Hello,

We sell cat products online and want an automatic play toy for cats left alone indoors. A low body on the floor pokes a feather out of openings round its side and hides it again, never predictably. It should have three modes (slow, fast, and one in which it also drives about) and stop after ten idle minutes. We expect to sell 50,000 a year.

Our returns come from chewed feathers, stalled mechanisms and parcel damage. The owner must be able to change the feather by hand. A 6 kg cat will stand anywhere on top, controls included (take 60 N), and will pull the feather with 30 N or simply hold on to it. Neither may break anything. Expect hair and fluff.

The feather should show at least 35 mm outside the body. On a hard floor we want 0.15 m/s or more, and the toy must get over the edge of a 2.5 mm mat. One charge should give two hours of play. It charges at 5 V from an ordinary USB-C cable, whose plug body measures up to 12.35 x 6.5 mm.

The toy has to fit our small carton, 190 x 190 x 95 mm inside, with padding, and weigh no more than 450 g. Packed, it must survive a 0.8 m drop. The battery needs UN 38.3 papers for air freight. Our photos show the toy from above and from the side, so please keep screws out of sight there.

We are aiming at 9 euros ex works. The manufacturer has sheet metal, turning, die casting, plastics and rubber moulding, thermoforming, sewing, wire forming, die cutting and electronics assembly. It buys motors, batteries, fasteners and pet-trade accessories from the usual suppliers.

Could you send us a proposal?

Kind regards,
Product manager

## Design

**What the cat does to it**

Three loads matter: 60 N on top, 60 N on the button, and 30 N on the feather in any direction. The last is the awkward one. A sideways pull of 30 N at 30 mm from the centre is 0.9 N m, many times what a small gearmotor can hold. The drive must therefore give way, and the pull must end in plastic and not in gears.

**Getting a feather out of many openings with one motor**

The obvious mechanism is a turret with a sliding rod. It fits, since about 40 mm of stroke is enough. But it needs a second actuator on a turning part, wires across that joint, and a sensor to stop within about 5° of a 24 mm opening. That is hard to fit into 9 euros.

I use a springy cord instead. A 3 mm polyurethane cord, 71 mm long, is fixed to a hub in a flat chamber. With its feather it is longer than the chamber's radius, so it lies curled and presses outward. Turned one way, the hub trails it past the walls. Reversed, the hub pushes the tip along a wall and out of the next port. Turning back draws it in. Moves can be timed and random because the walls find the port.

There are six ports, 60° apart, each 24 x 12 mm. The chamber walls flare 20° from each port's axis and meet in rounded noses about 55 mm from the centre. Each chamber mouth ends 0.3 mm inside its port's outline, so the tip meets no ledge. Straight, the lure reaches 125 mm from the centre, 40 mm past the 85 mm body radius.

**A drive that lets go**

Bending the cord to a 12 mm radius takes about 25 MPa x 4 mm⁴ / 12 mm = 0.008 N m. A 3 V brushed gearmotor of 100 rpm gives 0.03 N m rated and 0.12 N m stalled.

Between motor and hub sits a slip clutch. A coil spring of 35 N presses the nylon hub on an acetal flange. With a friction of 0.2 it slips at 35 x 0.2 x (7.2 + 3.5 mm) = 0.075 N m, counting the ring and the spring's end. That is well above the lure's drag and below stall. At the hub's 30 mm tip it is 2.5 N, which is gentle on a paw.

A sideways pull now only swings the hub toward the port. The straight pull then goes through crimped aluminium end stops, which bear on shoulders in the hub and in the lure's socket. In the cord 30 N is 4.2 MPa. I estimate that the cord necks to about 2.5 mm, so the stops are crimped to a 1.8 mm bore.

The feather is a bought spare in a knurled M5 ferrule. With the lure out, 8 mm of the socket's hexagon stands outside the band, so two hands can unscrew it.

**Stacking it under 95 mm**

The chamber takes a layer from 34.8 to 50.2 mm above the floor. The lure motor stands upright beneath it, between the rear ends of the two wheel motors, and needs no belt or bevel gears. The cell lies ahead of the axle and the main board behind it. The domed top leaves some 15 mm over the hub, which only the button's lead uses; that is shape, not need.

Moulding the chamber floor into the lower shell would close the shell over its own drives and boards. So the chamber is two separate trays, a deck and a guide, that meet at mid-height. Dome and bowl screw to them. A separate band carries the ports, so no seam crosses them. The lobes between ports alternate three dome screws with three deck screws. The four closing screws sit in wells in the underside.

**Driving and the mat**

One driven wheel could not steer. Two, 100 mm apart, also turn the toy on the spot. Tyres of 24 mm at 160 rpm give 0.2 m/s.

To climb 2.5 mm, a wheel carrying half of 393 g needs 1.93 N x 7.3 mm = 0.014 N m, against 0.015 N m rated and 0.06 N m stalled. It also needs a grip of 7.3/9.5 = 0.77, hence silicone tyres with treads.

The front skid touches the floor and the rear one hangs 2.8 mm clear. When the front rides up the mat, the tyres keep their load. The price is that the body can rock by 2.6°.

A cat's weight must not reach the motor shafts. Each acetal wheel runs on a journal at either side, in saddles split between bowl and clamp. The motor floats and only turns the wheel. The clamp's two screws lie in the wheel's plane, so the load doesn't lever it.

Hair would find its way into bare bearings. So a soft felt ring, 11 mm across and 5 mm thick, sits on the wheel's boss at either side and rubs lightly on the housing. I estimate 0.3 N on each ring, which adds 2 x 0.3 N x 0.3 x 4.4 mm = 0.0008 N m per wheel.

**One button under a paw**

A 5 N tactile switch is not built to take 60 N. The cap presses it through a silicone pad of about 9 N/mm and clicks after 0.8 mm. At 1.3 mm four feet land on the board beside its screws. The switch then sees (1.3 - 0.25) x 9 = 9.5 N, or about 13 N as the rubber stiffens. Two LEDs shine through the cap to show the mode.

**Power and wiring**

Play takes about 1.8 W. A 3.7 V, 1,200 mAh pouch cell holds 4.4 Wh, so it lasts 2.4 hours. It is bought with its protection board and thermistor.

Each motor's starting current is held to 0.6 A. The controller reverses a blocked motor and stops the toy the third time running.

No lead crosses a turning joint. Combs grip the leads, and the charge plug fits no other header. The USB-C socket sits in a 13.5 x 7.5 mm recess below a port.

**Moulds for 50,000 a year**

That volume pays for injection moulds. Shells, trays, clamps and motor cover are ABS, with 2.1 to 2.4 mm outer and 2 mm chamber walls. Trays and dome pull straight. The band needs four slides, drawn along two axes, so four ports have one end flared outward. The bowl needs one slide, for the charging recess. The chamber side of both trays is polished, because the lure depends on low friction. The band covers the gate scars of dome and bowl. Wheels, skids and drive shaft are acetal. Pads are die cut.

**Assembly and service**

The top is built upside down: cap, pad and button board into the dome, then the guide, then the deck with its motor, hub and lure, then the band. The bowl takes its skids from below, then wheel drives, cell and boards from above. Only two leads join the halves. Their loops let the top lie on its dome behind the bowl while they are plugged in. Four screws open the toy again.

**Check against the brief**

One change called for below is not yet in the model: it still has the shorter feather.

- Carton: met. The toy is 170 mm across and 85.2 mm tall over the button, which leaves 10 mm of padding all round and about 5 mm above and below.
- Mass: met, 393 g.
- Feather showing: missed if only the feather itself counts, at about 25 mm. With its ferrule and socket, 40 mm show with the cord straight. How much curl it keeps after long storage is to be tested. Before release the bought spare must carry a feather at least 10 mm longer (25 + 10 = 35 mm); curled as the present one lies, its tip would run some 8 mm into the wall beside the port. How it can bend clear has to be worked out, and whether it then curls up in the chamber and comes out of every port has to be tested.
- Speed: met by calculation, 0.2 m/s.
- Mat: to be tested. With friction in the bearings and at the felt rings the climb briefly takes about 0.016 N m, slightly more than the rated torque and about a quarter of stall, and it needs the grip of 0.77.
- Two hours' play: met by calculation, 2.4 hours.
- USB-C cable: met, with about 0.5 mm round the plug.
- Cat on top: the dome gives about 0.4 x 60 x 240 / (2,200 x 2.4²) = 0.45 mm, ignoring the button's hole. Clamp screws see at most about 32 N each, with the whole load on one wheel. Wheels and skids support the toy only out to 39 mm from the centre on the diagonals, so a cat near the rim tips it onto the edge of its underside. The whole stack is to be tested.
- Cat on the button: not yet shown. The switch sees only about 13 N, which its maker must confirm it can bear. But feet and switch both press on the button board, so the whole 60 N hangs from the dome by two 2.2 mm screws. Their hold in the ABS has to be worked out, also for a paw on the cap's edge.
- Feather pulled with 30 N: to be tested; the crimp on soft cord is the weak point.
- Feather held: met by the clutch, which by calculation slips at 0.075 N m while the motor stalls only at 0.12 N m, and by the current limits. Reversing and stopping depend on the controller's program, which has yet to be proved.
- Feather changed by hand: met, once the toy is stopped with the lure out.
- Modes and idle stop: left to the controller's program, to be tested.
- No screws in view: met.
- Parcel drop: to be tested. The lure lies inside the body, the wheels stand only 3 mm below it, and the cell is on foam tape. In a flat fall 5 mm of padding must absorb 0.393 x 9.81 x 0.8 = 3.1 J, which means at least some 620 N, ten times the cat's load. The padding has still to be designed for that, and the clamp screws' hold checked.
- UN 38.3: the papers must come with the cell.
- 9 euros: not costed; parts, moulds and assembly must be added up before release. Brushed motors without encoders, the passive lure and mostly straight-pull moulds serve it.

Two weak spots come from my own choices and stay open. Dusty or scratched walls may keep the lure from coming out at every reversal. The wheel bearings have only felt rings against hair, since tighter seals would cost torque that the mat needs. Before release the mat has to be tried with the rings' added drag, and the wheels must be run in hair. The lure must also be run in a chamber strewn with fluff.

design.py (build123d, millimetres) builds the pieces and their assembly, and ends with product, the parts list, where each made piece names the folder of its shop programs. Its other words: bodies: what moves as one, the first standing still; joins: how the copies of a body hold; joints: a tree, each at 0 in the pose drawn; after: joints that move first; holds_by: the pair that keeps a setting, or hand, or load; flexible: thin and springy; stops: copies that meet at the end of a range; rolls: how it runs on the floor; springs: their two ends; cables: drawn only; order: each copy with the way it comes from, and how far; show: about six seconds of the product at work; along: threaded on before the wire is fixed; flexes: a piece that bends as the hinge; bends: pressed aside as the other moves; carries: the load of its use; yearly: how many are made in a year; spec: the ratings, loads, sizes and flows of such a product; drives: what moves each axis; tools: tool points with their payload. Part 1 of 2:

FILE: design.py
"""Rechargeable hide-and-seek feather toy for cats.

Shells, trays and wheel drives are drawn in the chassis frame: X along the wheel axle, forward is -Y, the floor at z = 0.
"""
import itertools
import math
from collections import namedtuple

from build123d import *


# ---- General
HEADING = 16
DRAFT, RIB_DRAFT, PIN_DRAFT = 1, 0.6, 0.5
SHELL, WALL, RIB = 2.4, 2, 1.4  # outer shells, trays, ribs
LEAD_IN = 0.4  # chamfer at pilots, spigots and shaft ends
COVE = 0.6  # in inside corners
ROOT = 0.5  # how far a rib or boss is sunk into its wall
RUNNING_PLAY = 0.25  # of a journal in its moulded bearing

# ---- Screws for plastics: shank, length, head, head height, pilot, clearance hole, boss
BIG_D, BIG_L, BIG_HEAD, BIG_HEAD_H, BIG_PILOT, BIG_CLEAR, BIG_BOSS = 2.6, 8, 4.9, 2.16, 2.05, 3.2, 5.6
SMALL_D, SMALL_L, SMALL_HEAD, SMALL_HEAD_H, SMALL_PILOT, SMALL_CLEAR, SMALL_BOSS = 2.2, 6.5, 4.2, 1.83, 1.7, 2.5, 4.7

# ---- Band
BAND_R, BAND_H, BAND_Z = 85, 23.5, 42.5
BAND_WALL = 2.1
BAND_CHAMFER_R, BAND_CHAMFER_H = 1.4, 2.1
PORTS, PORT_W, PORT_H, PORT_EDGE = 6, 24, 12, 0.3
PORT_PITCH, PORT_CHORD_R = 360 / PORTS, math.sqrt((BAND_R - BAND_WALL)**2 - (PORT_W / 2)**2)
FRONT_PORT = -90 - HEADING
PORT_ANGLES = [FRONT_PORT + k * PORT_PITCH for k in range(PORTS)]
LOBE_ANGLES = [a + PORT_PITCH / 2 for a in PORT_ANGLES]
PORT_SKEWS = [0, 90 - PORT_PITCH, PORT_PITCH - 90] * 2  # from each port's axis to its slide's
KEY_R, KEY_W, KEY_PLAY = 80, 1.4, 0.3  # ribs inside the band

# ---- Lure chamber: two star-shaped trays that meet at the band's middle
TRAY_R = 82.5
MOUTH_STEP = 0.3  # each funnel ends so far inside its port's outline all round, so the feather's tip meets no edge of the band
MOUTH_W, MOUTH_H = PORT_W - 2 * MOUTH_STEP, PORT_H - 2 * MOUTH_STEP
WALL_FLARE, WALL_DRAFT, NOSE_R, COVE_R = 20, 2, 12, 5.5
CHAMBER_FLOOR, CHAMBER_ROOF = BAND_Z - MOUTH_H / 2, BAND_Z + MOUTH_H / 2
DECK_Z, GUIDE_Z = CHAMBER_FLOOR - WALL, CHAMBER_ROOF + WALL  # underside of the deck, top of the guide
DECK_SCREW_R, DECK_SCREW_ANGLES, DECK_BOSS_TOP = 75.5, LOBE_ANGLES[0::2], 51
PEG_R, PEG_ANGLES, PEG_D, PEG_H = 76, [LOBE_ANGLES[1] + 10, LOBE_ANGLES[3] + 10], 3, 3.5
RISER_R, RISER_ANGLE, RISER_W, RISER_L, RISER_TOP = 66, LOBE_ANGLES[2], 5.5, 11, 51  # passes the button lead's plug
COLLAR_WALL, DECK_COLLAR_TOP, GUIDE_COLLAR_TOP, NECK_PLAY = 1.3, 39.6, GUIDE_Z + 2, 0.6

# ---- Dome and bowl: tangent arcs as (radius, slope at the arc's end)
HEIGHT, FLOOR_GAP = 85, 3
DOME_ARCS = [(240, 11), (95, 29), (17, 88.5)]
BOWL_FLAT_R, BOWL_ARCS = 62.5, [(5, 25), (31, 88.5)]
BOWL_FLOOR = FLOOR_GAP + SHELL
DOME_POST_R, DOME_POST_ANGLES, DOME_POST_Z, DOME_PILOT_TOP = 71, LOBE_ANGLES[1::2], 55, 68.5
WELL_BORE, WELL_WALL, WELL_FLOOR, WELL_SEAT, SEAT_PLAY = 5.8, 1.4, 2, 1, 0.6  # sunk screw wells with a seat for the boss
BOWL_WELLS, BOWL_WELL_Z = [(x, y) for x in (-46, 46) for y in (-29, 29)], 27

# ---- Button
BUTTON_D, BUTTON_PROUD, BUTTON_PLAY = 21, 0.2, 0.2
BUTTON_WALL, BUTTON_FLANGE_D, BUTTON_FLANGE_T, BUTTON_CEILING = 1.4, 23.6, 1.2, 83.4
BUTTON_SEAT_Z, BUTTON_FLOAT = 81.5, 0.4  # the cap rests on the switch and floats under its seat, so no tolerance holds the switch down
# The cap works the 5 N switch through a rubber pad of about 9 N/mm, and it clicks after 0.8 mm. At the end of the stroke the cap's four feet
# land beside the board's screws, so the switch gets about 13 N however hard a cat treads
BUTTON_STROKE, BUTTON_FOOT_Y, BUTTON_FOOT_L = 1.3, 3.5, 3
BUTTON_PAD_D, BUTTON_PAD_T, BUTTON_PAD_SEAT, BUTTON_PAD_GRIP = 4, 4, 1.2, 0.2  # silicone, 50 Shore A
SWITCH_W, SWITCH_H, SWITCH_BODY_H, SWITCH_PLUNGER_D, SWITCH_TRAVEL = 6, 5, 3.5, 3.5, 0.25  # 6 x 6 tactile switch
SWITCH_SPAN, SWITCH_LEG, SWITCH_LEG_PITCH = 9, 0.7, 4.5

# ---- Boards
BOARD_T, BOARD_CORNER = 1.2, 2
MAIN_L, MAIN_W, MAIN_Y, MAIN_Z = 68, 40, 33, 11.5  # stands in the bowl, parts upward
MAIN_SCREWS = [(-30, -16.5), (30, 16.5)]
MAIN_PEGS = [(-x, y) for x, y in MAIN_SCREWS]
Series = namedtuple("Series", "name pitch end back front height mated pin hole amps")  # JST plugs and headers
PH, XH = Series("PH", 2, 1.95, 1.7, 2.8, 6, 8, 0.5, 0.75, 2), Series("XH", 2.5, 2.45, 2.35, 3.4, 7, 9.8, 0.64, 1, 3)
PIN_TAIL, CONTACT_GRIP = 3.4, 0.04  # under a header; of a plug's contacts on their pins
HEADER_X = 30
HEADERS = {  # lead: series, nets from pin 1, place on the main board. The charge plug is too large for any other header
    "left": (PH, ["LEFT2", "LEFT1"], (-HEADER_X, -9.5)),
    "right": (PH, ["RIGHT2", "RIGHT1"], (HEADER_X, -9.5)),
    "lure": (PH, ["LURE2", "LURE1"], (HEADER_X, -2)),
    "charge": (XH, ["VBUS", "GND"], (-HEADER_X, -1.75)),
    "cell": (PH, ["CELL", "NTC", "GND"], (HEADER_X, 7)),
    "button": (PH, ["RED", "KEY", "GND", "GREEN"], (-HEADER_X, 8)),
}
MOTOR_LEADS = ["left", "right", "lure"]
BUTTON_BOARD_L, BUTTON_BOARD_W, BUTTON_BOARD_TOP = 40, 23, BUTTON_CEILING - BUTTON_PAD_T - SWITCH_H
BUTTON_SCREW_X = 16
BUTTON_BOARD_SCREWS = [(-BUTTON_SCREW_X, 0), (BUTTON_SCREW_X, 0)]
BUTTON_LEAD_Y, BUTTON_NETS = -6, ["GREEN", "GND", "KEY", "RED"]  # its solder pads, from -X to +X
SOCKET_BOARD = [(5.6, 0), (12, 7), (12, 14), (7, 20), (-7, 20), (-12, 14), (-12, 7), (-5.6, 0)]  # outline, the socket's mouth toward -Y
SOCKET_BOARD_SCREWS = [(-8.5, 11), (8.5, 11)]
SOCKET_LEAD_Y, SOCKET_NETS = 17, ["VBUS", "GND"]  # its solder pads, from -X to +X
SOLDER_PITCH, SOLDER_HOLE, BOARD_PEG_D = 3.6, 0.6, 2

# ---- Charging socket: USB Type-C receptacle, shell 8.94 x 3.2, mouth 8.34 x 2.56
USB_ANGLE, USB_Z = PORT_ANGLES[1], 25.5
USB_W, USB_H, USB_L, USB_MOUTH_W, USB_MOUTH_H, USB_PLAY = 8.94, 3.2, 6.8, 8.34, 2.56, 0.4
USB_OVERHANG = 1.2  # the mouth stands so far before the socket board's edge
RECESS_R, RECESS_W, RECESS_H, RECESS_CORNER = 80, 13.5, 7.5, 1.5  # takes a USB-C plug's body, 12.35 x 6.5
USB_LEGS = [(x, y) for x in (-4.32, 4.32) for y in (2.6, 6.4)]  # the shell's four legs, from the mouth
USB_MOUTH_R, USB_WALL = RECESS_R - 0.1, 1
SOCKET_BOARD_Z = USB_Z - USB_H / 2 - BOARD_T
USB_PAD_W, USB_PAD_FOOT, USB_PAD_TOP = RECESS_W + 2 * RIB, USB_Z - RECESS_H, USB_Z + RECESS_H / 2 + RIB  # behind the recess
USB_LEDGE_Z = SOCKET_BOARD_Z - 0.5  # the pad's flat ends under the socket board's front edge

# ---- N20 gearmotor, 3 mm D shaft
MOTOR_W, MOTOR_H, GEARBOX_L, CAN_L, TERMINAL_L, TERMINAL_X = 12, 10, 9, 15, 3, 4
SHAFT_D, SHAFT_FLAT, SHAFT_L, MOTOR_BOSS_D, MOTOR_BOSS_H = 3, 2.5, 10, 4, 0.8
MOTOR_L = GEARBOX_L + CAN_L
MOTOR_PLAY, SHAFT_PLAY = 0.15, 0.05  # wheels and drive shaft slide on without force: the flat carries the torque and the housings shut them in
POCKET_Z = 24  # lower edge of the deck's pocket round the open gears

# ---- Motor cover
COVER_WALL, COVER_L, COVER_W, COVER_Z, COVER_RIM = 1.6, 40, 18, 21.5, 25
COVER_SCREWS, COVER_SEAT_Z, COVER_WELL_D = [(-13, 0), (13, 0)], 28, 4.8

# ---- Hub and slip clutch
DRIVE_D, DRIVE_Z, SPINDLE_D, DRIVE_TOP = 7, DECK_Z + 1.2, 5.6, 54
HUB_D, HUB_FLATS, HUB_WALL, HUB_NECK_D, HUB_SHOULDER_D, HUB_GAP, END_PLAY = 60, 24, 1.6, 16, 20, 1, 0.4
# A spring of 35 N presses the hub's ring on the drive shaft's flange. With a friction of 0.2 at the ring and at the spring's end it slips at 0.075 N m:
# seven times the lure's drag, and less than the gearmotor's stall torque, so a cat's pull only turns the hub toward the port
CLUTCH_Z, CLUTCH_FLANGE_D, CLUTCH_FLANGE_T, CLUTCH_RELIEF = 41.6, 16.4, 1.6, 0.4
SPRING_Z = CLUTCH_Z + CLUTCH_RELIEF + HUB_WALL
SPRING_D, SPRING_WIRE, SPRING_COILS, SPRING_FREE, SPRING_FITTED = 8, 1, 4.5, 16, DRIVE_TOP - SPRING_Z
WASHER_HEAD_D, WASHER_HEAD_T = 8, 0.7  # of the hub screw

# ---- Lure
STEM_D, STEM_GRIP, STEM_TAIL = 3, 0.1, 1.5  # solid polyurethane cord; the tail stands out behind each sleeve
# An end stop bears a cat's pull of 30 N on a shoulder of the hub or socket, and is crimped well under what the cord necks to in that pull
SLEEVE_L, SLEEVE_D, SLEEVE_BORE = 6, 4, 1.8  # as crimped; its bell mouths are drawn square
ANCHOR_X, ANCHOR_PLAY, STEM_SLOT, CHEEK_R = 21, 0.15, 2.7, 5  # the hub's shoulder, and the round cheeks between which the stem leaves
STEM_START, STEM_BEND_R, STEM_BEND = 25, 12, 150  # as it lies curled; it is straight when free
SOCKET_L, SOCKET_D, SOCKET_TAIL_D, SOCKET_HEX, SOCKET_HEX_L = 37, 7.2, 5.6, 7.6, 12  # with the lure out, 8 mm of the hexagon stand before the band
STUD_D, STUD_PITCH, STUD_L, STUD_PILOT = 5, 0.8, 8, 4.2  # M5
THREAD_L = STUD_L + 1
SOCKET_SHOULDER = THREAD_L + STEM_TAIL + SLEEVE_L  # from the socket's face
FERRULE_D, FERRULE_L, KNURLS, BINDING_D = 7, 6, 12, 4.6
FEATHER_L, FEATHER_W, FEATHER_T, FEATHER_CURVES = 26, 10, 0.5, (300, 180, 125)
HUB_ANGLE = 169

# ---- Wheel drives
TRACK, TYRE_D, TYRE_W, TREADS, TYRE_GRIP = 100, 24, 8, 20, 0.5
LUGS, LUG_W = 6, 3  # the tyre's lugs lie in gaps of the wheel's ridge
AXLE_Z = TYRE_D / 2
RIM_D, RIDGE_D, RIDGE_W, WHEEL_WALL = 18, 20, 2, 1.5
WHEEL_BOSS_D, WHEEL_BOSS_IN, WHEEL_BOSS_OUT = 6.8, 5.4, 4.7
JOURNAL_D, JOURNAL_END, STUB_D, STUB_END = 5.5, 7.3, 4, 7.6  # the wheel runs on both in the housing; the motor floats and only turns it
MOTOR_X = TRACK / 2 - 8.5  # the gearbox's front
ARCH_X0, ARCH_X1, ARCH_R = TRACK / 2 - 5.7, TRACK / 2 + 5.2, 13.2  # inside of the wheel well
# Felt rings on the wheel's boss keep hair out of its bearings. They are 5 thick when free, and drawn squeezed and just clear of the housing on which they rub
FELT_D, FELT_BORE, FELT_FITTED, FELT_CLEAR = 11, WHEEL_BOSS_D - 0.2, 4.3, 0.1
FELT_X = [ARCH_X0 + FELT_CLEAR, ARCH_X1 - FELT_CLEAR - FELT_FITTED]  # inner, outer
CLAMP_WALL, CLAMP_SCREWS = 1.6, [(TRACK / 2, -18.5), (TRACK / 2, 18.5)]  # in the wheel's plane, so its load doesn't lever the clamp
CLAMP_ROOF = AXLE_Z + MOTOR_H / 2 + 2 * MOTOR_PLAY
BED_X, NOTCH_H = (MOTOR_X - 21, MOTOR_X - 12, MOTOR_X - 1), 2.8

# ---- Skids
SKID_R, SKID_D, SKID_SOLE_D, SKID_TIP_R = 61, 9, 2, 3
REAR_SKID_LIFT = 2.8  # the tyres keep their load while the front skid climbs a mat's edge up to this height
PRONG_SPAN, PRONG_W, PRONG_T, PRONG_L, PRONG_BARB, PRONG_TIP, PRONG_PLAY, SNAP_PLAY = 5.2, 4, 1.2, 6, 0.6, 1.8, 0.1, 0.2

# ---- Cell 603450 on foam tape
CELL_L, CELL_W, CELL_T, CELL_BOARD_L, CELL_Y = 51.5, 34, 6, 4.5, -37
PAD_L, PAD_W, PAD_T, PAD_CORNER = 44, 30, 1, 2
CELL_PLAY, CELL_RIB_H = 0.6, 5

# ---- Leads, and the combs on the bowl's floor and under the deck that grip them
WIRE_D, WIRE_PITCH, WIRE_BEND, RISER_PITCH = 1.2, 1.4, 3.1, 1.8  # the bend's radius in diameters
LANE_X, LANE_OUT, LANE_Y, LANE_Z, RISE_X = 11, 34, -15.5, BOWL_FLOOR + 0.7, 38
COMB_Y, COMB_H, COMB_PITCH, COMB_SLOT = 17, 3.8, 2.2, 1
TOP_COMB_X, TOP_COMB_Y, TOP_SLOTS = 15, 60, 6
TOP_LANE_Z, DOME_LEAD_Z = DECK_Z - 0.7, 62
# Only the lure's and the button's lead join top and bowl. Their loops, 110 mm or more, let the top lie on its dome behind the bowl, for which 90 are needed
LURE_LOOP, BUTTON_LOOP = (28, 71, 29.5), (-4, 68)


def polar(radius, angle):
    return radius * math.cos(math.radians(angle)), radius * math.sin(math.radians(angle))


def lean(height, draft=DRAFT):
    return abs(height) * math.tan(math.radians(draft))


def turned(points):
    """A solid of revolution about Z from (r, z) corners."""
    with BuildPart() as body:
        with BuildSketch(Plane.XZ):
            with BuildLine():
                Polyline(*points, close=True)
            make_face()
        revolve(axis=Axis.Z)
    return body.part


def post(d, root, tip, draft=RIB_DRAFT, chamfer=0):
    """A drafted round post, or the room of a hole, that is d across at its tip."""
    end = [(d / 2, tip - math.copysign(chamfer, tip - root)), (d / 2 - chamfer, tip)] if chamfer else [(d / 2, tip)]
    return turned([(0, root), (d / 2 + lean(tip - root, draft), root), *end, (0, tip)])


def pilot(d, mouth, end, draft=0.0, chamfer=LEAD_IN):
    """The room of a cored hole with a lead-in at its mouth."""
    r = d / 2 + lean(end - mouth, draft)
    return turned([(0, mouth), (r + chamfer, mouth), (r, mouth + math.copysign(chamfer, end - mouth)), (d / 2, end), (0, end)])


def screw_pilot(d, mouth, end):
    """The room of a drafted pilot hole that is d across where the screw's thread bites."""
    return pilot(d - 2 * lean(abs(end - mouth) - d, PIN_DRAFT), mouth, end, PIN_DRAFT)


def drafted(sketch, root, tip, draft=RIB_DRAFT):
    """The sketch, lying at height root, drawn to height tip with draft."""
    prism = Solid.extrude(sketch.faces()[0], (0, 0, abs(tip - root)))
    solid = prism.draft(prism.faces().sort_by(Axis.Z)[1:-1], Plane.XY, draft)
    return (solid if tip > root else solid.mirror(Plane.XY)).moved(Location((0, 0, root)))


def block(x0, x1, y0, y1, root, tip, draft=RIB_DRAFT, corner=0):
    """A drafted rib or pocket, with its sizes at the root."""
    with BuildSketch() as plan:
        with Locations(((x0 + x1) / 2, (y0 + y1) / 2)):
            RectangleRounded(x1 - x0, y1 - y0, corner) if corner else Rectangle(x1 - x0, y1 - y0)
    return drafted(plan.sketch, root, tip, draft)


def centred(length, width, root, tip, draft=RIB_DRAFT, corner=0):
    return block(-length / 2, length / 2, -width / 2, width / 2, root, tip, draft, corner)


def axle(d, x0, x1):
    """A cylinder on the wheel axis."""
    return Solid.make_cylinder(d / 2, x1 - x0, Plane((x0, 0, AXLE_Z), z_dir=(1, 0, 0)))


def level_edges(builder, z):
    return builder.edges().filter_by(lambda edge: all(abs((edge @ t).Z - z) < 0.01 for t in (0, 0.5, 1)))


def around(radius, angles):
    return Locations(*[Location((*polar(radius, a), 0), (0, 0, a)) for a in angles])


def both_sides():
    return PolarLocations(0, 2)


def dome_skin(inset=0.0):
    """The dome as one solid: a smooth curve along its three arcs, inset from the outer face."""
    point, slope, stations = Vector(0, HEIGHT - inset), 0, []
    for radius, end in DOME_ARCS:
        centre = point - Vector(polar(radius - inset, 90 - slope))
        stations += [centre + Vector(polar(radius - inset, 90 - slope - (end - slope) * k / 4)) for k in range(1, 5)]
        point, slope = stations[-1], end
    with BuildPart() as bun:
        with BuildSketch(Plane.XZ):
            with BuildLine():
                Spline((0, HEIGHT - inset), *stations, tangents=((1, 0), polar(1, -slope)))
                Polyline(point, (point.X + lean(point.Y - GUIDE_Z, 90 - slope), GUIDE_Z), (0, GUIDE_Z), (0, HEIGHT - inset))
            make_face()
        revolve(axis=Axis.Z)
    return bun.part


def bowl_skin(inset=0.0):
    """The bowl as one solid: flat, heel and flank, inset from the outer face."""
    pole, slope = Vector(0, FLOOR_GAP + inset), 0
    with BuildPart() as bun:
        with BuildSketch(Plane.XZ):
            with BuildLine():
                point = Line(pole, pole + Vector(BOWL_FLAT_R, 0)) @ 1
                for radius, end in BOWL_ARCS:
                    point, slope = JernArc(point, polar(1, slope), radius - inset, end - slope) @ 1, end
                Polyline(point, (point.X + lean(DECK_Z - point.Y, 90 - slope), DECK_Z), (0, DECK_Z), pole)
            make_face()
        revolve(axis=Axis.Z)
    return bun.part


def star_room(level, grow=0.0):
    """One tray's half of the lure chamber, from the seam to its floor or roof at level, grown all round."""
    flare, half = math.radians(WALL_FLARE), math.radians(PORT_PITCH / 2)
    tip = math.sqrt(TRAY_R**2 - (MOUTH_W / 2)**2) + (MOUTH_W / 2 + grow / math.cos(flare)) / math.tan(flare)
    nose = tip * math.sin(flare) / math.sin(flare + half)
    with BuildSketch() as plan:
        Polygon(*[p for port, lobe in zip(PORT_ANGLES, LOBE_ANGLES) for p in (polar(tip, port), polar(nose, lobe))], align=None)
        fillet(plan.vertices().sort_by_distance((0, 0, 0))[:PORTS], NOSE_R - grow)
        fillet(plan.vertices().sort_by_distance((0, 0, 0))[-PORTS:], COVE_R + 2 + grow)
    with BuildPart() as room:
        add(drafted(plan.sketch, BAND_Z, level + math.copysign(grow, level - BAND_Z), WALL_DRAFT))
        fillet(room.edges().group_by(Axis.Z)[-1 if level > BAND_Z else 0], COVE_R + grow)
    return room.part


def tray_rim(far):
    """What a tray may fill inside the band, from the seam to far."""
    return turned([(0, BAND_Z), (TRAY_R, BAND_Z), (TRAY_R - lean(far - BAND_Z), far), (0, far)])


def well_room(mouth, seat, grow=0.0):
    """The inside of a screw well that ends under the boss at height seat."""
    return post(WELL_BORE + 2 * grow, mouth, seat - WELL_FLOOR + min(grow, WELL_FLOOR / 2), DRAFT)


def screw_well(root, seat):
    """The outside of such a well, with the seat that centres the boss, and the screw's hole."""
    with BuildPart() as well:
        add(post(WELL_BORE + 2 * WELL_WALL, root, seat + WELL_SEAT, DRAFT))
        add(pilot(BIG_BOSS + SEAT_PLAY, seat + WELL_SEAT, seat, DRAFT), mode=Mode.SUBTRACT)
        add(post(BIG_CLEAR, seat, seat - WELL_FLOOR, 0), mode=Mode.SUBTRACT)
    return well.part


def d_bore(mouth, end):
    """The room of a bore that slides on a gearmotor's 3 mm D shaft; the flat lies toward +Y."""
    with BuildPart() as bore:
        add(post(SHAFT_D + SHAFT_PLAY, mouth, end, 0))
        with Locations((0, SHAFT_FLAT - SHAFT_D / 2 + SHAFT_PLAY / 2, (mouth + end) / 2)):
            Box(SHAFT_D, SHAFT_D, abs(end - mouth), align=(Align.CENTER, Align.MIN, Align.CENTER), mode=Mode.SUBTRACT)
        add(turned([(0, mouth), (SHAFT_D / 2 + LEAD_IN, mouth), (SHAFT_D / 2 - 0.7, mouth + LEAD_IN + 0.7), (0, mouth + LEAD_IN + 0.7)]))
    return bore.part


def comb_tooth(root, tip):
    with BuildPart() as tooth:
        add(centred(COMB_PITCH - COMB_SLOT, 3, root, tip))
        chamfer(level_edges(tooth, tip).filter_by(Axis.Y), 0.3)
    return tooth.part


# Where the parts that are not drawn in the chassis frame sit in it
USB_PLANE = Plane((0, 0, USB_Z), x_dir=polar(1, USB_ANGLE + 90), z_dir=polar(1, USB_ANGLE))
SOCKET_BOARD_AT = Rot(0, 0, USB_ANGLE + 90) * Pos(0, USB_OVERHANG - USB_MOUTH_R, SOCKET_BOARD_Z)
MAIN_BOARD_AT = Pos(0, MAIN_Y, MAIN_Z) * Rot(0, 0, 180)
SKID_SEATS = [(-SKID_R, FLOOR_GAP), (SKID_R, FLOOR_GAP + REAR_SKID_LIFT)]


def plan_of(place, points):
    return [tuple((place * Pos(*p)).position)[:2] for p in points]


# ---------------------------------------------------------------- Shells


def make_dome():
    with BuildPart() as dome:
        # Posts for the guide, each tied to the shoulder by a rib
        with around(DOME_POST_R, DOME_POST_ANGLES):
            add(post(BIG_BOSS, DOME_PILOT_TOP + 5, DOME_POST_Z, chamfer=LEAD_IN))
            add(block(BIG_BOSS / 2 - ROOT, BAND_R - DOME_POST_R, -RIB / 2, RIB / 2, DOME_PILOT_TOP + 2, DOME_POST_Z + 3))
            add(screw_pilot(BIG_PILOT, DOME_POST_Z, DOME_PILOT_TOP), mode=Mode.SUBTRACT)
        add(dome_skin(SHELL / 2), mode=Mode.INTERSECT)
        add(dome_skin().cut(dome_skin(SHELL)))
        chamfer(dome.edges().group_by(Axis.Z)[0].sort_by(SortBy.LENGTH)[-1], LEAD_IN)
        # Collar that guides the button, and bosses for its board
        root = HEIGHT - SHELL + ROOT
        add(post(BUTTON_FLANGE_D + 0.6, root, BUTTON_SEAT_Z))
        add(pilot(BUTTON_D + 2 * BUTTON_PLAY, BUTTON_SEAT_Z, HEIGHT + 1, RIB_DRAFT, 0.3), mode=Mode.SUBTRACT)
        with Locations(*BUTTON_BOARD_SCREWS):
            add(post(SMALL_BOSS, root, BUTTON_BOARD_TOP))
            add(screw_pilot(SMALL_PILOT, BUTTON_BOARD_TOP, root - 1), mode=Mode.SUBTRACT)
    return dome.part


def port_pin(skew):
    """The room of the port that faces +X. The end toward which its slide is skewed follows the slide, opening outward from the band's inner face."""
    half = 0.75 * PORT_W
    with BuildPart() as pin:
        for side in (-1, 1):
            with BuildSketch(Plane.YZ.offset(PORT_CHORD_R)):
                with Locations((side * (PORT_W - half) / 2, BAND_Z)):
                    SlotOverall(half, PORT_H)
            extrude(amount=BAND_R - KEY_R, both=True, dir=polar(1, skew + side * DRAFT if side * skew > 0 else 0))
    return pin.part


def make_band():
    """The front port faces +X."""
    top, inner = BAND_H / 2, BAND_R - BAND_WALL
    outer_end, inner_end = BAND_R - lean(top - BAND_CHAMFER_H, RIB_DRAFT), inner + lean(top, RIB_DRAFT)
    upper = [(outer_end, top - BAND_CHAMFER_H), (outer_end - BAND_CHAMFER_R, top), (inner_end, top)]
    section = [(BAND_R, 0), *upper, (inner, 0), *[(r, -z) for r, z in reversed(upper)]]
    with BuildPart() as band:
        add(turned([(r, BAND_Z + z) for r, z in section]))
        # Keys: they lie in notches of the trays, between the rims of dome and bowl
        with PolarLocations(0, PORTS, start_angle=PORT_PITCH / 2):
            for end in (DECK_Z, GUIDE_Z - KEY_PLAY):
                add(block(KEY_R, inner + 1, -KEY_W / 2, KEY_W / 2, BAND_Z, end))
        # Ports: the mould's slides draw along X and Y, so four ports have one end wall flared
        add([Rot(0, 0, k * PORT_PITCH) * port_pin(skew) for k, skew in enumerate(PORT_SKEWS)], mode=Mode.SUBTRACT)
        fillet(band.edges(Select.LAST).filter_by(lambda e: all(math.hypot(v.X, v.Y) > BAND_R - 0.5 for v in e.vertices()) and e.length < PORT_W
                                                 and abs(e.center().Z - BAND_Z) < PORT_H / 2 + 0.1 and len(e.vertices()) == 2), PORT_EDGE)
    return band.part


def socket_pin(end):
    """The room of the plug's recess and the socket's window, out to radius end."""
    with BuildPart() as pin:
        with BuildSketch(USB_PLANE.offset(RECESS_R)):
            RectangleRounded(RECESS_W, RECESS_H, RECESS_CORNER)
        extrude(amount=end - RECESS_R, taper=-DRAFT)
        with BuildSketch(USB_PLANE.offset(RECESS_R)):
            RectangleRounded(USB_W + 2 * USB_PLAY, USB_H + 2 * USB_PLAY, 1.2)
        extrude(amount=-USB_WALL)
    return pin.part


def wheel_well(grow=0.0):
    """The opening under the wheel on +X, from below the bowl to the axle."""
    spread = lean(AXLE_Z, RIB_DRAFT) + grow
    return block(ARCH_X0 - spread, ARCH_X1 + spread, -ARCH_R - spread, ARCH_R + spread, 0, AXLE_Z)


def motor_pocket(level):
    """The room of the wheel motor on +X, from the axle's height to level."""
    half = MOTOR_W / 2 + MOTOR_PLAY
    return block(MOTOR_X - MOTOR_L - MOTOR_PLAY, MOTOR_X + MOTOR_PLAY, -half, half, AXLE_Z, level)


def terminal_notch(level):
    """Half of the window for a wheel motor's terminals and rear bearing."""
    return block(MOTOR_X - MOTOR_L - TERMINAL_L, MOTOR_X - MOTOR_L, -TERMINAL_X - 0.9, TERMINAL_X + 0.9, AXLE_Z, level, 3)


def saddles():
    """The wheel's two bearings, half in the bowl and half in the clamp."""
    return [axle(JOURNAL_D + RUNNING_PLAY, MOTOR_X, TRACK / 2 - 1), axle(STUB_D + RUNNING_PLAY, TRACK / 2 + 1, ARCH_X1 + 3)]


def prong_hole(seat, grow=0.0):
    """The room of a skid's two prongs."""
    play = 2 * (PRONG_PLAY + lean(PRONG_L, RIB_DRAFT) + grow)
    return centred(PRONG_W + play, PRONG_SPAN + play, seat, seat + PRONG_L - SNAP_PLAY)


def skid_recess(seat):
    """The room of a skid's head."""
    return post(SKID_D + 0.4, 0, seat, DRAFT)


def make_bowl():
    root = BOWL_FLOOR - ROOT
    half = MOTOR_W / 2 + MOTOR_PLAY + RIB
    with BuildPart() as bowl:
        # Wheel wells, motor cradles and the clamps' bosses
        with both_sides():
            add(wheel_well(RIB))
            add(block(MOTOR_X - MOTOR_L - MOTOR_PLAY - RIB, ARCH_X0 - ROOT, -half, half, root, AXLE_Z))
            add(motor_pocket(root), mode=Mode.SUBTRACT)
            add(terminal_notch(AXLE_Z - NOTCH_H), mode=Mode.SUBTRACT)
            for x in BED_X:
                add(block(x - RIB / 2, x + RIB / 2 + (x == BED_X[-1]), -half + ROOT, half - ROOT, root, AXLE_Z - MOTOR_H / 2))
            add(saddles(), mode=Mode.SUBTRACT)
            with Locations(*CLAMP_SCREWS):
                add(post(SMALL_BOSS, root, AXLE_Z))
                add(screw_pilot(SMALL_PILOT, AXLE_Z, root), mode=Mode.SUBTRACT)
        # Bosses and pegs for the main board
        with Locations(*plan_of(MAIN_BOARD_AT, MAIN_SCREWS)):
            add(post(SMALL_BOSS, root, MAIN_Z))
            add(screw_pilot(SMALL_PILOT, MAIN_Z, root), mode=Mode.SUBTRACT)
        with Locations(*plan_of(MAIN_BOARD_AT, MAIN_PEGS)):
            add(post(3.2, root, MAIN_Z))
            add(post(BOARD_PEG_D, MAIN_Z, MAIN_Z + BOARD_T + 0.8, chamfer=LEAD_IN))
        # Wells for the four closing screws
        with Locations(*BOWL_WELLS):
            add(screw_well(root, BOWL_WELL_Z))
        # Sockets for the skids
        for y, seat in SKID_SEATS:
            with Locations((0, y)):
                add(prong_hole(seat, RIB))
                add(post(SKID_D + 2 * WALL, FLOOR_GAP, seat + WALL))
        # Ribs round the cell
        x, y, top = CELL_L / 2 + CELL_PLAY, CELL_W / 2 + CELL_PLAY, BOWL_FLOOR + CELL_RIB_H
        with Locations((0, CELL_Y)):
            with both_sides():
                for x0, x1 in ((-22, -9), (9, 22)):
                    add(block(x0, x1, y, y + RIB, root, top))
            add(block(x, x + RIB, -12, 12, root, top))
            for y0, y1 in ((-14, -6), (6, 14)):
                add(block(-x - 1.5 - RIB, -x - 1.5, y0, y1, root, top))
        # Combs: their slots grip the leads and take the pull off the solder joints
        with Locations((-LANE_X, COMB_Y), (LANE_X, COMB_Y)):
            with GridLocations(COMB_PITCH, 0, 4, 1):
                add(comb_tooth(root, BOWL_FLOOR + COMB_H))
        # Posts of the socket board, tied to the flank
        with Locations(*[Location((*p, 0), (0, 0, USB_ANGLE)) for p in plan_of(SOCKET_BOARD_AT, SOCKET_BOARD_SCREWS)]):
            add(post(SMALL_BOSS, root, SOCKET_BOARD_Z))
            add(block(SMALL_BOSS / 2 - ROOT, 14, -RIB / 2, RIB / 2, root, SOCKET_BOARD_Z - 3))
            add(screw_pilot(SMALL_PILOT, SOCKET_BOARD_Z, SOCKET_BOARD_Z - 12), mode=Mode.SUBTRACT)
        # Pad behind the plug's recess
        with around(RECESS_R - USB_WALL, [USB_ANGLE]):
            add(block(0, 5, -USB_PAD_W / 2, USB_PAD_W / 2, USB_PAD_FOOT, USB_PAD_TOP))
        add(bowl_skin(SHELL / 2), mode=Mode.INTERSECT)
        add(bowl_skin().cut(bowl_skin(SHELL)))
        chamfer(bowl.edges().group_by(Axis.Z)[-1].sort_by(SortBy.LENGTH)[-1], LEAD_IN)
        # The pad's flat runs on down into the flank, so the socket board's front edge stands clear
        with around(RECESS_R - USB_WALL, [USB_ANGLE]):
            add(block(-SHELL, lean(USB_PAD_TOP - USB_PAD_FOOT, RIB_DRAFT), -USB_PAD_W / 2, USB_PAD_W / 2, USB_PAD_TOP, USB_LEDGE_Z), mode=Mode.SUBTRACT)
        # Openings
        add(socket_pin(BAND_R), mode=Mode.SUBTRACT)
        with both_sides():
            add(wheel_well(), mode=Mode.SUBTRACT)
        with Locations(*BOWL_WELLS):
            add(well_room(FLOOR_GAP, BOWL_WELL_Z), mode=Mode.SUBTRACT)
        for y, seat in SKID_SEATS:
            with Locations((0, y)):
                add([skid_recess(seat), prong_hole(seat)], mode=Mode.SUBTRACT)
    return bowl.part


def make_button_cap():
    r, crown = BUTTON_D / 2, DOME_ARCS[0][0]
    sole, shoulder = BUTTON_BOARD_TOP + BUTTON_STROKE, BUTTON_SEAT_Z - BUTTON_FLOAT
    skirt, flange = sole + BUTTON_STROKE, shoulder - BUTTON_FLANGE_T
    top, inner, heel = HEIGHT + BUTTON_PROUD, r - BUTTON_WALL, BUTTON_SCREW_X - BUTTON_FOOT_L / 2
    with BuildPart() as cap:
        with BuildSketch(Plane.XZ):
            with BuildLine():
                face = JernArc((0, top), (1, 0), crown, -math.degrees(math.asin((r - 0.05) / crown)))
                Polyline(face @ 1, (r, shoulder), (BUTTON_FLANGE_D / 2, shoulder), (BUTTON_FLANGE_D / 2, flange), (r, flange),
                         (r - 0.1, skirt), (inner + 0.15, skirt), (inner, BUTTON_CEILING), (0, BUTTON_CEILING), (0, top))
            make_face()
        revolve(axis=Axis.Z)
        fillet(cap.edges().filter_by(GeomType.CIRCLE).filter_by(lambda e: e.is_closed).sort_by(Axis.Z)[-1], 0.3)
        fillet(level_edges(cap, BUTTON_CEILING), COVE)
        # Ring that holds the pad
        add(post(BUTTON_PAD_D + 2, BUTTON_CEILING + ROOT, BUTTON_CEILING - BUTTON_PAD_SEAT, DRAFT))
        add(pilot(BUTTON_PAD_D - BUTTON_PAD_GRIP, BUTTON_CEILING - BUTTON_PAD_SEAT, BUTTON_CEILING, chamfer=0.3), mode=Mode.SUBTRACT)
        # Feet: they straddle the dome's bosses and end the stroke
        with both_sides():
            for y in (-BUTTON_FOOT_Y, BUTTON_FOOT_Y):
                add(block(inner + 0.1, heel + BUTTON_FOOT_L, y - RIB / 2, y + RIB / 2, shoulder, sole))
        add(turned([(0, sole), (math.hypot(heel, BUTTON_FOOT_Y), sole), (r + 0.5, skirt), (0, skirt)]), mode=Mode.SUBTRACT)
    return cap.part


def make_button_pad():
    with BuildPart() as pad:
        with BuildSketch():
            Circle(BUTTON_PAD_D / 2)
        extrude(amount=BUTTON_PAD_T)
    return pad.part


# ---------------------------------------------------------------- Lure chamber


def riser_hole(root, tip, grow=0.0):
    return centred(RISER_W + 2 * grow, RISER_L + 2 * grow, root, tip, corner=1 + grow)


def key_notch(root, tip):
    return Solid.make_box(BAND_R - KEY_R, KEY_W + 2 * KEY_PLAY, tip - root, Plane((KEY_R - 2 * KEY_PLAY, -KEY_W / 2 - KEY_PLAY, root)))


def make_deck():
    root = DECK_Z + ROOT
    with BuildPart() as deck:
        add(star_room(CHAMBER_FLOOR, WALL))
        add(post(2 * BAND_R, BAND_Z, BAND_Z - WALL, 0))
        add(tray_rim(DECK_Z - 1), mode=Mode.INTERSECT)
        # Bosses for the bowl
        with Locations(*BOWL_WELLS):
            add(post(BIG_BOSS, DECK_Z + 3, BOWL_WELL_Z, chamfer=LEAD_IN))
            add(screw_pilot(BIG_PILOT, BOWL_WELL_Z, root), mode=Mode.SUBTRACT)
        add(star_room(CHAMBER_FLOOR), mode=Mode.SUBTRACT)
        # Pocket of the lure motor, and the collar in which the drive shaft turns
        wide, deep = MOTOR_W + 2 * MOTOR_PLAY, MOTOR_H + 2 * MOTOR_PLAY
        add(centred(wide + 2 * RIB, deep + 2 * RIB, root, POCKET_Z, corner=RIB))
        add(centred(wide + 0.1, deep + 0.1, POCKET_Z, DECK_Z), mode=Mode.SUBTRACT)
        add(post(DRIVE_D + RUNNING_PLAY + 2 * COLLAR_WALL + 0.4, CHAMBER_FLOOR - ROOT, DECK_COLLAR_TOP))
        add(pilot(DRIVE_D + RUNNING_PLAY, DECK_COLLAR_TOP, DECK_Z, RIB_DRAFT), mode=Mode.SUBTRACT)
        # Bosses for the cover, and the comb for the lure's and the button's lead
        with Locations(*COVER_SCREWS):
            add(post(SMALL_BOSS, root, COVER_SEAT_Z))
            add(screw_pilot(SMALL_PILOT, COVER_SEAT_Z, root), mode=Mode.SUBTRACT)
        with Locations((TOP_COMB_X, TOP_COMB_Y)), GridLocations(COMB_PITCH, 0, TOP_SLOTS + 1, 1):
            add(comb_tooth(root, DECK_Z - COMB_H))
        # In the lobes: pegs and screw holes for the guide, the button lead's slot, notches for the band
        with around(PEG_R, PEG_ANGLES):
            add(post(PEG_D, BAND_Z - ROOT, BAND_Z + PEG_H, chamfer=LEAD_IN))
        with around(DECK_SCREW_R, DECK_SCREW_ANGLES):
            add(post(BIG_CLEAR, BAND_Z, BAND_Z - WALL, 0), mode=Mode.SUBTRACT)
        with around(RISER_R, [RISER_ANGLE]):
            add(riser_hole(BAND_Z - WALL, BAND_Z), mode=Mode.SUBTRACT)
        with around(0, LOBE_ANGLES):
            add(key_notch(BAND_Z - WALL, BAND_Z), mode=Mode.SUBTRACT)
    return deck.part


def make_star_guide():
    root = BAND_Z + WALL - ROOT
    with BuildPart() as guide:
        add(star_room(CHAMBER_ROOF, WALL))
        add(post(2 * BAND_R, BAND_Z, BAND_Z + WALL, 0))
        add(tray_rim(GUIDE_Z + 1), mode=Mode.INTERSECT)
        add(star_room(CHAMBER_ROOF), mode=Mode.SUBTRACT)
        # Collar in which the hub's neck turns
        add(post(HUB_NECK_D + NECK_PLAY + 2 * COLLAR_WALL, GUIDE_Z - ROOT, GUIDE_COLLAR_TOP))
        add(pilot(HUB_NECK_D + NECK_PLAY, CHAMBER_ROOF, GUIDE_COLLAR_TOP, RIB_DRAFT), mode=Mode.SUBTRACT)
        # In the lobes: wells under the dome's posts, bosses and peg holes for the deck, the button lead's post
        with around(DOME_POST_R, DOME_POST_ANGLES):
            add(screw_well(root, DOME_POST_Z))
            add(well_room(BAND_Z, DOME_POST_Z), mode=Mode.SUBTRACT)
        with around(DECK_SCREW_R, DECK_SCREW_ANGLES):
            add(post(BIG_BOSS, root, DECK_BOSS_TOP))
            add(screw_pilot(BIG_PILOT, BAND_Z, DECK_BOSS_TOP - RIB), mode=Mode.SUBTRACT)
        # The second peg's hole is a slot along the line between the two
        with around(PEG_R, PEG_ANGLES[:1]):
            add(pilot(PEG_D + 0.3, BAND_Z, BAND_Z + WALL), mode=Mode.SUBTRACT)
        with Locations(Location((*polar(PEG_R, PEG_ANGLES[1]), 0), (0, 0, sum(PEG_ANGLES) / 2 + 90))):
            add(centred(PEG_D + 1.3, PEG_D + 0.35, BAND_Z, BAND_Z + WALL, corner=PEG_D / 2), mode=Mode.SUBTRACT)
        with around(RISER_R, [RISER_ANGLE]):
            add(riser_hole(root, RISER_TOP, RIB))
            add(riser_hole(BAND_Z, RISER_TOP), mode=Mode.SUBTRACT)
        with around(0, LOBE_ANGLES):
            add(key_notch(BAND_Z, BAND_Z + WALL), mode=Mode.SUBTRACT)
    return guide.part


def cover_room(grow=0.0):
    """The inside of the cover: a rimmed flange and a cup round the lure motor."""
    gap = 2 * (MOTOR_PLAY + lean(COVER_Z - DECK_Z + MOTOR_L, RIB_DRAFT) + grow)
    inset = COVER_WALL - grow
    with BuildPart() as room:
        add(centred(COVER_L - 2 * inset, COVER_W - 2 * inset, COVER_RIM, COVER_Z - grow, DRAFT, 3 + grow))
        fillet(level_edges(room, COVER_Z - grow), COVE + grow)
        add(centred(MOTOR_W + gap, MOTOR_H + gap, COVER_Z - grow, DECK_Z - MOTOR_L - grow, corner=1 + grow))
    return room.part


def make_cover():
    seat = DECK_Z - MOTOR_L
    with BuildPart() as cover:
        add(cover_room(COVER_WALL))
        add(cover_room(), mode=Mode.SUBTRACT)
        add(centred(2 * TERMINAL_X + 2, 5.6, seat - COVER_WALL, seat, corner=1), mode=Mode.SUBTRACT)  # terminals and rear bearing
        with Locations(*COVER_SCREWS):  # wells that rise to the deck's bosses
            add(post(COVER_WELL_D + 2 * RIB, COVER_Z - ROOT, COVER_SEAT_Z))
            add(post(COVER_WELL_D, COVER_Z - COVER_WALL, COVER_SEAT_Z - COVER_WALL), mode=Mode.SUBTRACT)
            add(post(SMALL_CLEAR, COVER_SEAT_Z, COVER_SEAT_Z - COVER_WALL, 0), mode=Mode.SUBTRACT)
    return cover.part


def make_drive_shaft():
    under = CLUTCH_Z - CLUTCH_FLANGE_T
    with BuildPart() as shaft:
        add(post(DRIVE_D - 0.1, under, DRIVE_Z, chamfer=LEAD_IN))
        add(post(CLUTCH_FLANGE_D, under, CLUTCH_Z, DRAFT))
        add(post(SPINDLE_D, CLUTCH_Z, DRIVE_TOP, PIN_DRAFT, LEAD_IN))
        add(d_bore(DRIVE_Z, DECK_Z + SHAFT_L), mode=Mode.SUBTRACT)
        add(screw_pilot(BIG_PILOT, DRIVE_TOP, DECK_Z + SHAFT_L), mode=Mode.SUBTRACT)
    return shaft.part


ANCHOR_BACK, ANCHOR_W = ANCHOR_X - SLEEVE_L - STEM_TAIL - 2 * ANCHOR_PLAY, SLEEVE_D + 2 * ANCHOR_PLAY


def hub_plan(inset=0.0):
    """A double-D. In its +X end lie the pocket for the stem's sleeve, the slot and the two cheeks."""
    with BuildSketch() as plan:
        Circle(HUB_D / 2 - inset)
        Rectangle(HUB_D + 1, HUB_FLATS - 2 * inset, mode=Mode.INTERSECT)
        with Locations((ANCHOR_BACK - inset, 0)):
            Rectangle(ANCHOR_X - ANCHOR_BACK + 2 * inset, ANCHOR_W + 2 * inset, align=(Align.MIN, Align.CENTER), mode=Mode.SUBTRACT)
            Rectangle(HUB_D, STEM_SLOT + 2 * inset, align=(Align.MIN, Align.CENTER), mode=Mode.SUBTRACT)
        fillet(plan.vertices().group_by(Axis.X)[-1], CHEEK_R - inset)
        fillet(plan.vertices().filter_by(lambda v: abs(v.Y) > HUB_FLATS / 2 - inset - 0.01), HUB_WALL + COVE - inset)
    return plan.sketch


def make_hub():
    skirt, top, bore = CHAMBER_FLOOR + HUB_GAP, CHAMBER_ROOF - HUB_GAP, HUB_NECK_D - 2 * HUB_WALL
    with BuildPart() as hub:
        add(drafted(hub_plan(), skirt, top))
        add(drafted(hub_plan(HUB_WALL), skirt, top - HUB_WALL), mode=Mode.SUBTRACT)
        # Floors of pocket and slot. The stem is pressed in from above, and the guide's roof shuts it in
        add(block(ANCHOR_BACK - ROOT, ANCHOR_X + ROOT, -ANCHOR_W / 2 - ROOT, ANCHOR_W / 2 + ROOT, skirt, BAND_Z - ANCHOR_W / 2))
        add(block(ANCHOR_X + 0.2, STEM_START - 1, -STEM_SLOT / 2 - ROOT, STEM_SLOT / 2 + ROOT, skirt, BAND_Z - STEM_D / 2))
        # Neck and thrust shoulder, which run in the guide; below them the clutch ring
        add(post(HUB_NECK_D - 0.1, top - ROOT, GUIDE_COLLAR_TOP, chamfer=LEAD_IN))
        add(post(HUB_SHOULDER_D, top - ROOT, CHAMBER_ROOF - END_PLAY))
        add(post(HUB_NECK_D, top - HUB_WALL + ROOT, CLUTCH_Z))
        add(post(bore, CLUTCH_Z, CLUTCH_Z + CLUTCH_RELIEF), mode=Mode.SUBTRACT)
        # Well for the spring, and the bore for the spindle
        add(post(bore, GUIDE_COLLAR_TOP, SPRING_Z), mode=Mode.SUBTRACT)
        fillet(level_edges(hub, SPRING_Z), COVE)
        add(pilot(SPINDLE_D + 2 * lean(DRIVE_TOP - CLUTCH_Z, PIN_DRAFT) + RUNNING_PLAY, CLUTCH_Z + CLUTCH_RELIEF, SPRING_Z, chamfer=0.3), mode=Mode.SUBTRACT)
    return hub.part


def make_clutch_spring():
    with BuildPart() as spring:
        with BuildSketch():
            Circle(SPRING_D / 2)
            Circle(SPRING_D / 2 - SPRING_WIRE, mode=Mode.SUBTRACT)
        extrude(amount=SPRING_FITTED)
    return spring.part


def make_stem():
    root = ANCHOR_X - SLEEVE_L - STEM_TAIL
    with BuildPart() as stem:
        with BuildLine():
            Line((root, 0), (STEM_START, 0))
            bend = JernArc((STEM_START, 0), (1, 0), STEM_BEND_R, STEM_BEND)
            Line(bend @ 1, bend @ 1 + (bend % 1) * (SOCKET_L - THREAD_L))
        with BuildSketch(Plane.YZ.offset(root)):
            Circle(STEM_D / 2)
        sweep()
    return stem.part


def socket_bore():
    """The room of the cored hole that takes the stem's sleeve; its front is then tapped."""
    return post(STUD_PILOT - 0.1, 0, -SOCKET_SHOULDER, PIN_DRAFT)


def make_lure_socket():
    """About Z; the face that takes the feather is at z = 0. It tapers to the rear, so it is drawn in over a port's edge without catching."""
    waist, wide = -SOCKET_HEX_L, SOCKET_HEX / 2 + 1.2
    with BuildPart() as socket:
        add(turned([(0, 0), (FERRULE_D / 2, 0), (wide, -2), (wide, waist + 2), (SOCKET_D / 2, waist - 4), (SOCKET_TAIL_D / 2, -SOCKET_L), (0, -SOCKET_L)]))
        fillet(level_edges(socket, -SOCKET_L), 0.7)
        # Hexagon: one hand holds it outside the port while the other unscrews the feather
        with BuildSketch(mode=Mode.PRIVATE) as hexagon:
            RegularPolygon(SOCKET_HEX / 2, 6, major_radius=False, rotation=30)
        add(drafted(hexagon.sketch, waist, 1) + drafted(hexagon.sketch, waist, -SOCKET_L - 1), mode=Mode.INTERSECT)
        add(post(STUD_D, 0, -THREAD_L, 0), mode=Mode.SUBTRACT)
        add(socket_bore(), mode=Mode.SUBTRACT)
        add(pilot(STEM_D - STEM_GRIP, -SOCKET_L, -SOCKET_SHOULDER, PIN_DRAFT, 0.3), mode=Mode.SUBTRACT)
    return socket.part


def make_crimp_sleeve():
    """Along X, as crimped."""
    with BuildPart() as sleeve:
        with BuildSketch(Plane.YZ):
            Circle(SLEEVE_D / 2)
            Circle(SLEEVE_BORE / 2, mode=Mode.SUBTRACT)
        extrude(amount=SLEEVE_L)
    return sleeve.part


def make_ferrule():
    """Finger-tight is enough: the stem twists long before a cat could unscrew it."""
    with BuildPart() as ferrule:
        with Locations(Location((0, 0, 0), (0, 90, 0))):
            add(post(FERRULE_D, 0, FERRULE_L, 0, 1))
            add(post(STUD_D, 0, -STUD_L, 0, LEAD_IN))
        with BuildSketch(Plane.YZ):  # knurl
            with PolarLocations(FERRULE_D / 2 + 0.1, KNURLS):
                Circle(0.45)
        extrude(amount=FERRULE_L, mode=Mode.SUBTRACT)
    return ferrule.part


def vane(radius, y):
    """One feather: a barbed blade that stands upright, starts at y beside the ferrule's axis and curves toward +Y."""
    start, barbs, slant = FERRULE_L + 1, 6, 22
    with BuildPart() as blade:
        with BuildSketch(Plane.XZ):
            with Locations((start + FEATHER_L / 2 - 1.5, 0)):
                Ellipse(FEATHER_L / 2, FEATHER_W / 2)
            with Locations(*[Location((start + 2 + k * FEATHER_L / (barbs + 3), side * 0.6), side * slant) for k in range(barbs) for side in (-1, 1)]):
                Rectangle(FEATHER_L / 2, 0.4, align=(Align.MIN, Align.CENTER), mode=Mode.SUBTRACT)
        extrude(amount=FEATHER_W, both=True)
        with BuildSketch():
            with BuildLine():
                quill = JernArc((start, y), (1, 0), radius, math.degrees((FEATHER_L + 1) / radius))
                offset(quill, FEATHER_T / 2)
            make_face()
        extrude(amount=FEATHER_W, both=True, mode=Mode.INTERSECT)
    return blade.part


def make_feather():
    with BuildPart() as feather:
        with Locations(Location((0, 0, 0), (0, 90, 0))):
            add(post(BINDING_D, FERRULE_L, FERRULE_L + 3, 0, 0.3))
        for k, radius in enumerate(FEATHER_CURVES):
            add(vane(radius, (k - 1) * 2 * FEATHER_T))
    return feather.part


# ---------------------------------------------------------------- Wheel drives


def clamp_room(grow=0.0):
    """The hood over the wheel on +X."""
    with BuildPart() as hood:
        add(axle(2 * (ARCH_R + grow), ARCH_X0 - grow - 1, ARCH_X1 + grow + 1))
        add(block(ARCH_X0 - min(grow, 1.1), ARCH_X1 + grow, -ARCH_R - grow + 0.05, ARCH_R + grow - 0.05, AXLE_Z, 3 * AXLE_Z), mode=Mode.INTERSECT)
    return hood.part

def make_motor_clamp():
    back, half, top = MOTOR_X - MOTOR_L - MOTOR_PLAY - CLAMP_WALL, MOTOR_W / 2 + MOTOR_PLAY + CLAMP_WALL, CLAMP_ROOF
    x, y = CLAMP_SCREWS[1]
    with BuildPart() as clamp:
        add(clamp_room(CLAMP_WALL))
        add(block(back, ARCH_X0, -half, half, AXLE_Z, top + CLAMP_WALL, corner=1))
        add(block(x - 4, x + 4, -y - 3, y + 3, AXLE_Z, AXLE_Z + CLAMP_WALL, corner=2))
        add([clamp_room(), motor_pocket(top), terminal_notch(AXLE_Z + NOTCH_H), *saddles()], mode=Mode.SUBTRACT)
        with Locations(*CLAMP_SCREWS):
            add(post(SMALL_CLEAR, AXLE_Z, AXLE_Z + CLAMP_WALL, 0), mode=Mode.SUBTRACT)
    return clamp.part


def make_wheel():
    """About Z, the stub toward +Z."""
    rim, side, ridge, web, boss = RIM_D / 2, TYRE_W / 2, RIDGE_W / 2, WHEEL_WALL / 2, WHEEL_BOSS_D / 2
    half = [(boss + 0.1, web), (rim - WHEEL_WALL, web), (rim - WHEEL_WALL + 0.1, side), (rim - 0.4, side), (rim - 0.05, side - 0.35), (rim, ridge), (RIDGE_D / 2, ridge - 0.3)]
    shaft_end = MOTOR_X + SHAFT_L - TRACK / 2
    with BuildPart() as wheel:
        add(turned([(0, -WHEEL_BOSS_IN), (boss, -WHEEL_BOSS_IN), *[(r, -z) for r, z in half], *reversed(half), (boss, WHEEL_BOSS_OUT), (0, WHEEL_BOSS_OUT)]))
        add(post(STUB_D - 0.05, WHEEL_BOSS_OUT, STUB_END, chamfer=LEAD_IN))
        add(post(JOURNAL_D - 0.05, -WHEEL_BOSS_IN, -JOURNAL_END, chamfer=0.2))
        with PolarLocations(rim, LUGS, start_angle=180 / LUGS):
            Box(RIDGE_D - RIM_D, LUG_W, TYRE_W, align=(Align.MIN, Align.CENTER, Align.CENTER), mode=Mode.SUBTRACT)
        add(d_bore(-JOURNAL_END, shaft_end), mode=Mode.SUBTRACT)
        add(post(1.5, STUB_END, shaft_end, DRAFT), mode=Mode.SUBTRACT)  # cores out the stub
    return wheel.part


def make_tyre():
    side, ridge, bore = TYRE_W / 2, RIDGE_W / 2, (RIM_D - TYRE_GRIP) / 2
    half = [((RIDGE_D - TYRE_GRIP) / 2, ridge - 0.3), (bore, ridge), (bore, side), (TYRE_D / 2, side)]
    with BuildPart() as tyre:
        add(turned([*half, *[(r, -z) for r, z in reversed(half)]]))
        fillet(tyre.edges().filter_by(GeomType.CIRCLE).group_by(SortBy.RADIUS)[-1], 1)
        with PolarLocations(RIM_D / 2 + 0.05, LUGS, start_angle=180 / LUGS):
            Box((RIDGE_D - RIM_D) / 2 + ROOT, LUG_W, RIDGE_W + ROOT, align=(Align.MIN, Align.CENTER, Align.CENTER))
        with PolarLocations(TYRE_D / 2 + 0.1, TREADS, start_angle=180 / TREADS):
            Cylinder(0.5, TYRE_W + 1, mode=Mode.SUBTRACT)
    return tyre.part


def make_felt_ring():
    with BuildPart() as ring:
        with BuildSketch():
            Circle(FELT_D / 2)
            Circle(FELT_BORE / 2, mode=Mode.SUBTRACT)
        extrude(amount=FELT_FITTED)
    return ring.part


def make_skid():
    """Its shoulder lies at z = 0; the prongs spring along Y."""
    outer, inner = PRONG_SPAN / 2, PRONG_SPAN / 2 - PRONG_T
    with BuildPart() as skid:
        with BuildSketch(Plane.XZ):
            with BuildLine():
                tip = JernArc((SKID_SOLE_D / 2, -FLOOR_GAP), (1, 0), SKID_TIP_R, 58)
                Polyline(tip @ 1, (SKID_D / 2, -0.4), (SKID_D / 2, 0), (0, 0), (0, -FLOOR_GAP), tip @ 0)
            make_face()
        revolve(axis=Axis.Z)
        with BuildSketch(Plane.YZ):
            Polygon((inner, -ROOT), (outer, -ROOT), (outer, PRONG_L), (outer + PRONG_BARB, PRONG_L), (outer + PRONG_BARB, PRONG_L + 0.3),
                    (outer - 0.3, PRONG_L + PRONG_TIP), (inner, PRONG_L + PRONG_TIP), align=None)
            mirror(about=Plane.YZ)
        extrude(amount=PRONG_W / 2, both=True, taper=RIB_DRAFT)
    return skid.part


# ---------------------------------------------------------------- Boards


def row(count, pitch):
    return [(k - (count - 1) / 2) * pitch for k in range(count)]


def header_pins(lead):
    """The place of each net's pin on the main board."""
    series, nets, (x, y) = HEADERS[lead]
    return {net: (x, y + way) for net, way in zip(nets, row(len(nets), series.pitch))}


def solder_pads(nets, y):
    return {net: (x, y) for net, x in zip(nets, row(len(nets), SOLDER_PITCH))}


BUTTON_PADS, SOCKET_PADS = solder_pads(BUTTON_NETS, BUTTON_LEAD_Y), solder_pads(SOCKET_NETS, SOCKET_LEAD_Y)


def make_main_board():
    with BuildPart() as board:
        with BuildSketch():
            RectangleRounded(MAIN_L, MAIN_W, BOARD_CORNER)
            with Locations(*MAIN_SCREWS, *MAIN_PEGS):
                Circle(SMALL_CLEAR / 2, mode=Mode.SUBTRACT)
            for lead, (series, _, _) in HEADERS.items():
                with Locations(*header_pins(lead).values()):
                    Circle(series.hole / 2, mode=Mode.SUBTRACT)
        extrude(amount=BOARD_T)
    return board.part


def make_button_board():
    with BuildPart() as board:
        with BuildSketch():
            RectangleRounded(BUTTON_BOARD_L, BUTTON_BOARD_W, BOARD_CORNER)
            with Locations(*BUTTON_BOARD_SCREWS):
                Circle(SMALL_CLEAR / 2, mode=Mode.SUBTRACT)
            with Locations(*BUTTON_PADS.values()):
                Circle(SOLDER_HOLE / 2, mode=Mode.SUBTRACT)
        extrude(amount=BOARD_T)
    return board.part


def make_socket_board():
    with BuildPart() as board:
        with BuildSketch():
            Polygon(*SOCKET_BOARD, align=None)
            with Locations(*SOCKET_BOARD_SCREWS):
                Circle(SMALL_CLEAR / 2, mode=Mode.SUBTRACT)
            with Locations(*SOCKET_PADS.values()):
                Circle(SOLDER_HOLE / 2, mode=Mode.SUBTRACT)
            with Locations(*[(x, y - USB_OVERHANG) for x, y in USB_LEGS]):
                SlotOverall(1.2, 0.6, rotation=90, mode=Mode.SUBTRACT)
        extrude(amount=BOARD_T)
    return board.part


def make_cell_pad():
    with BuildPart() as pad:
        with BuildSketch():
            RectangleRounded(PAD_L, PAD_W, PAD_CORNER)
        extrude(amount=PAD_T)
    return pad.part


# ---------------------------------------------------------------- Bought parts

BELOW, ABOVE = (Align.CENTER, Align.CENTER, Align.MAX), (Align.CENTER, Align.CENTER, Align.MIN)
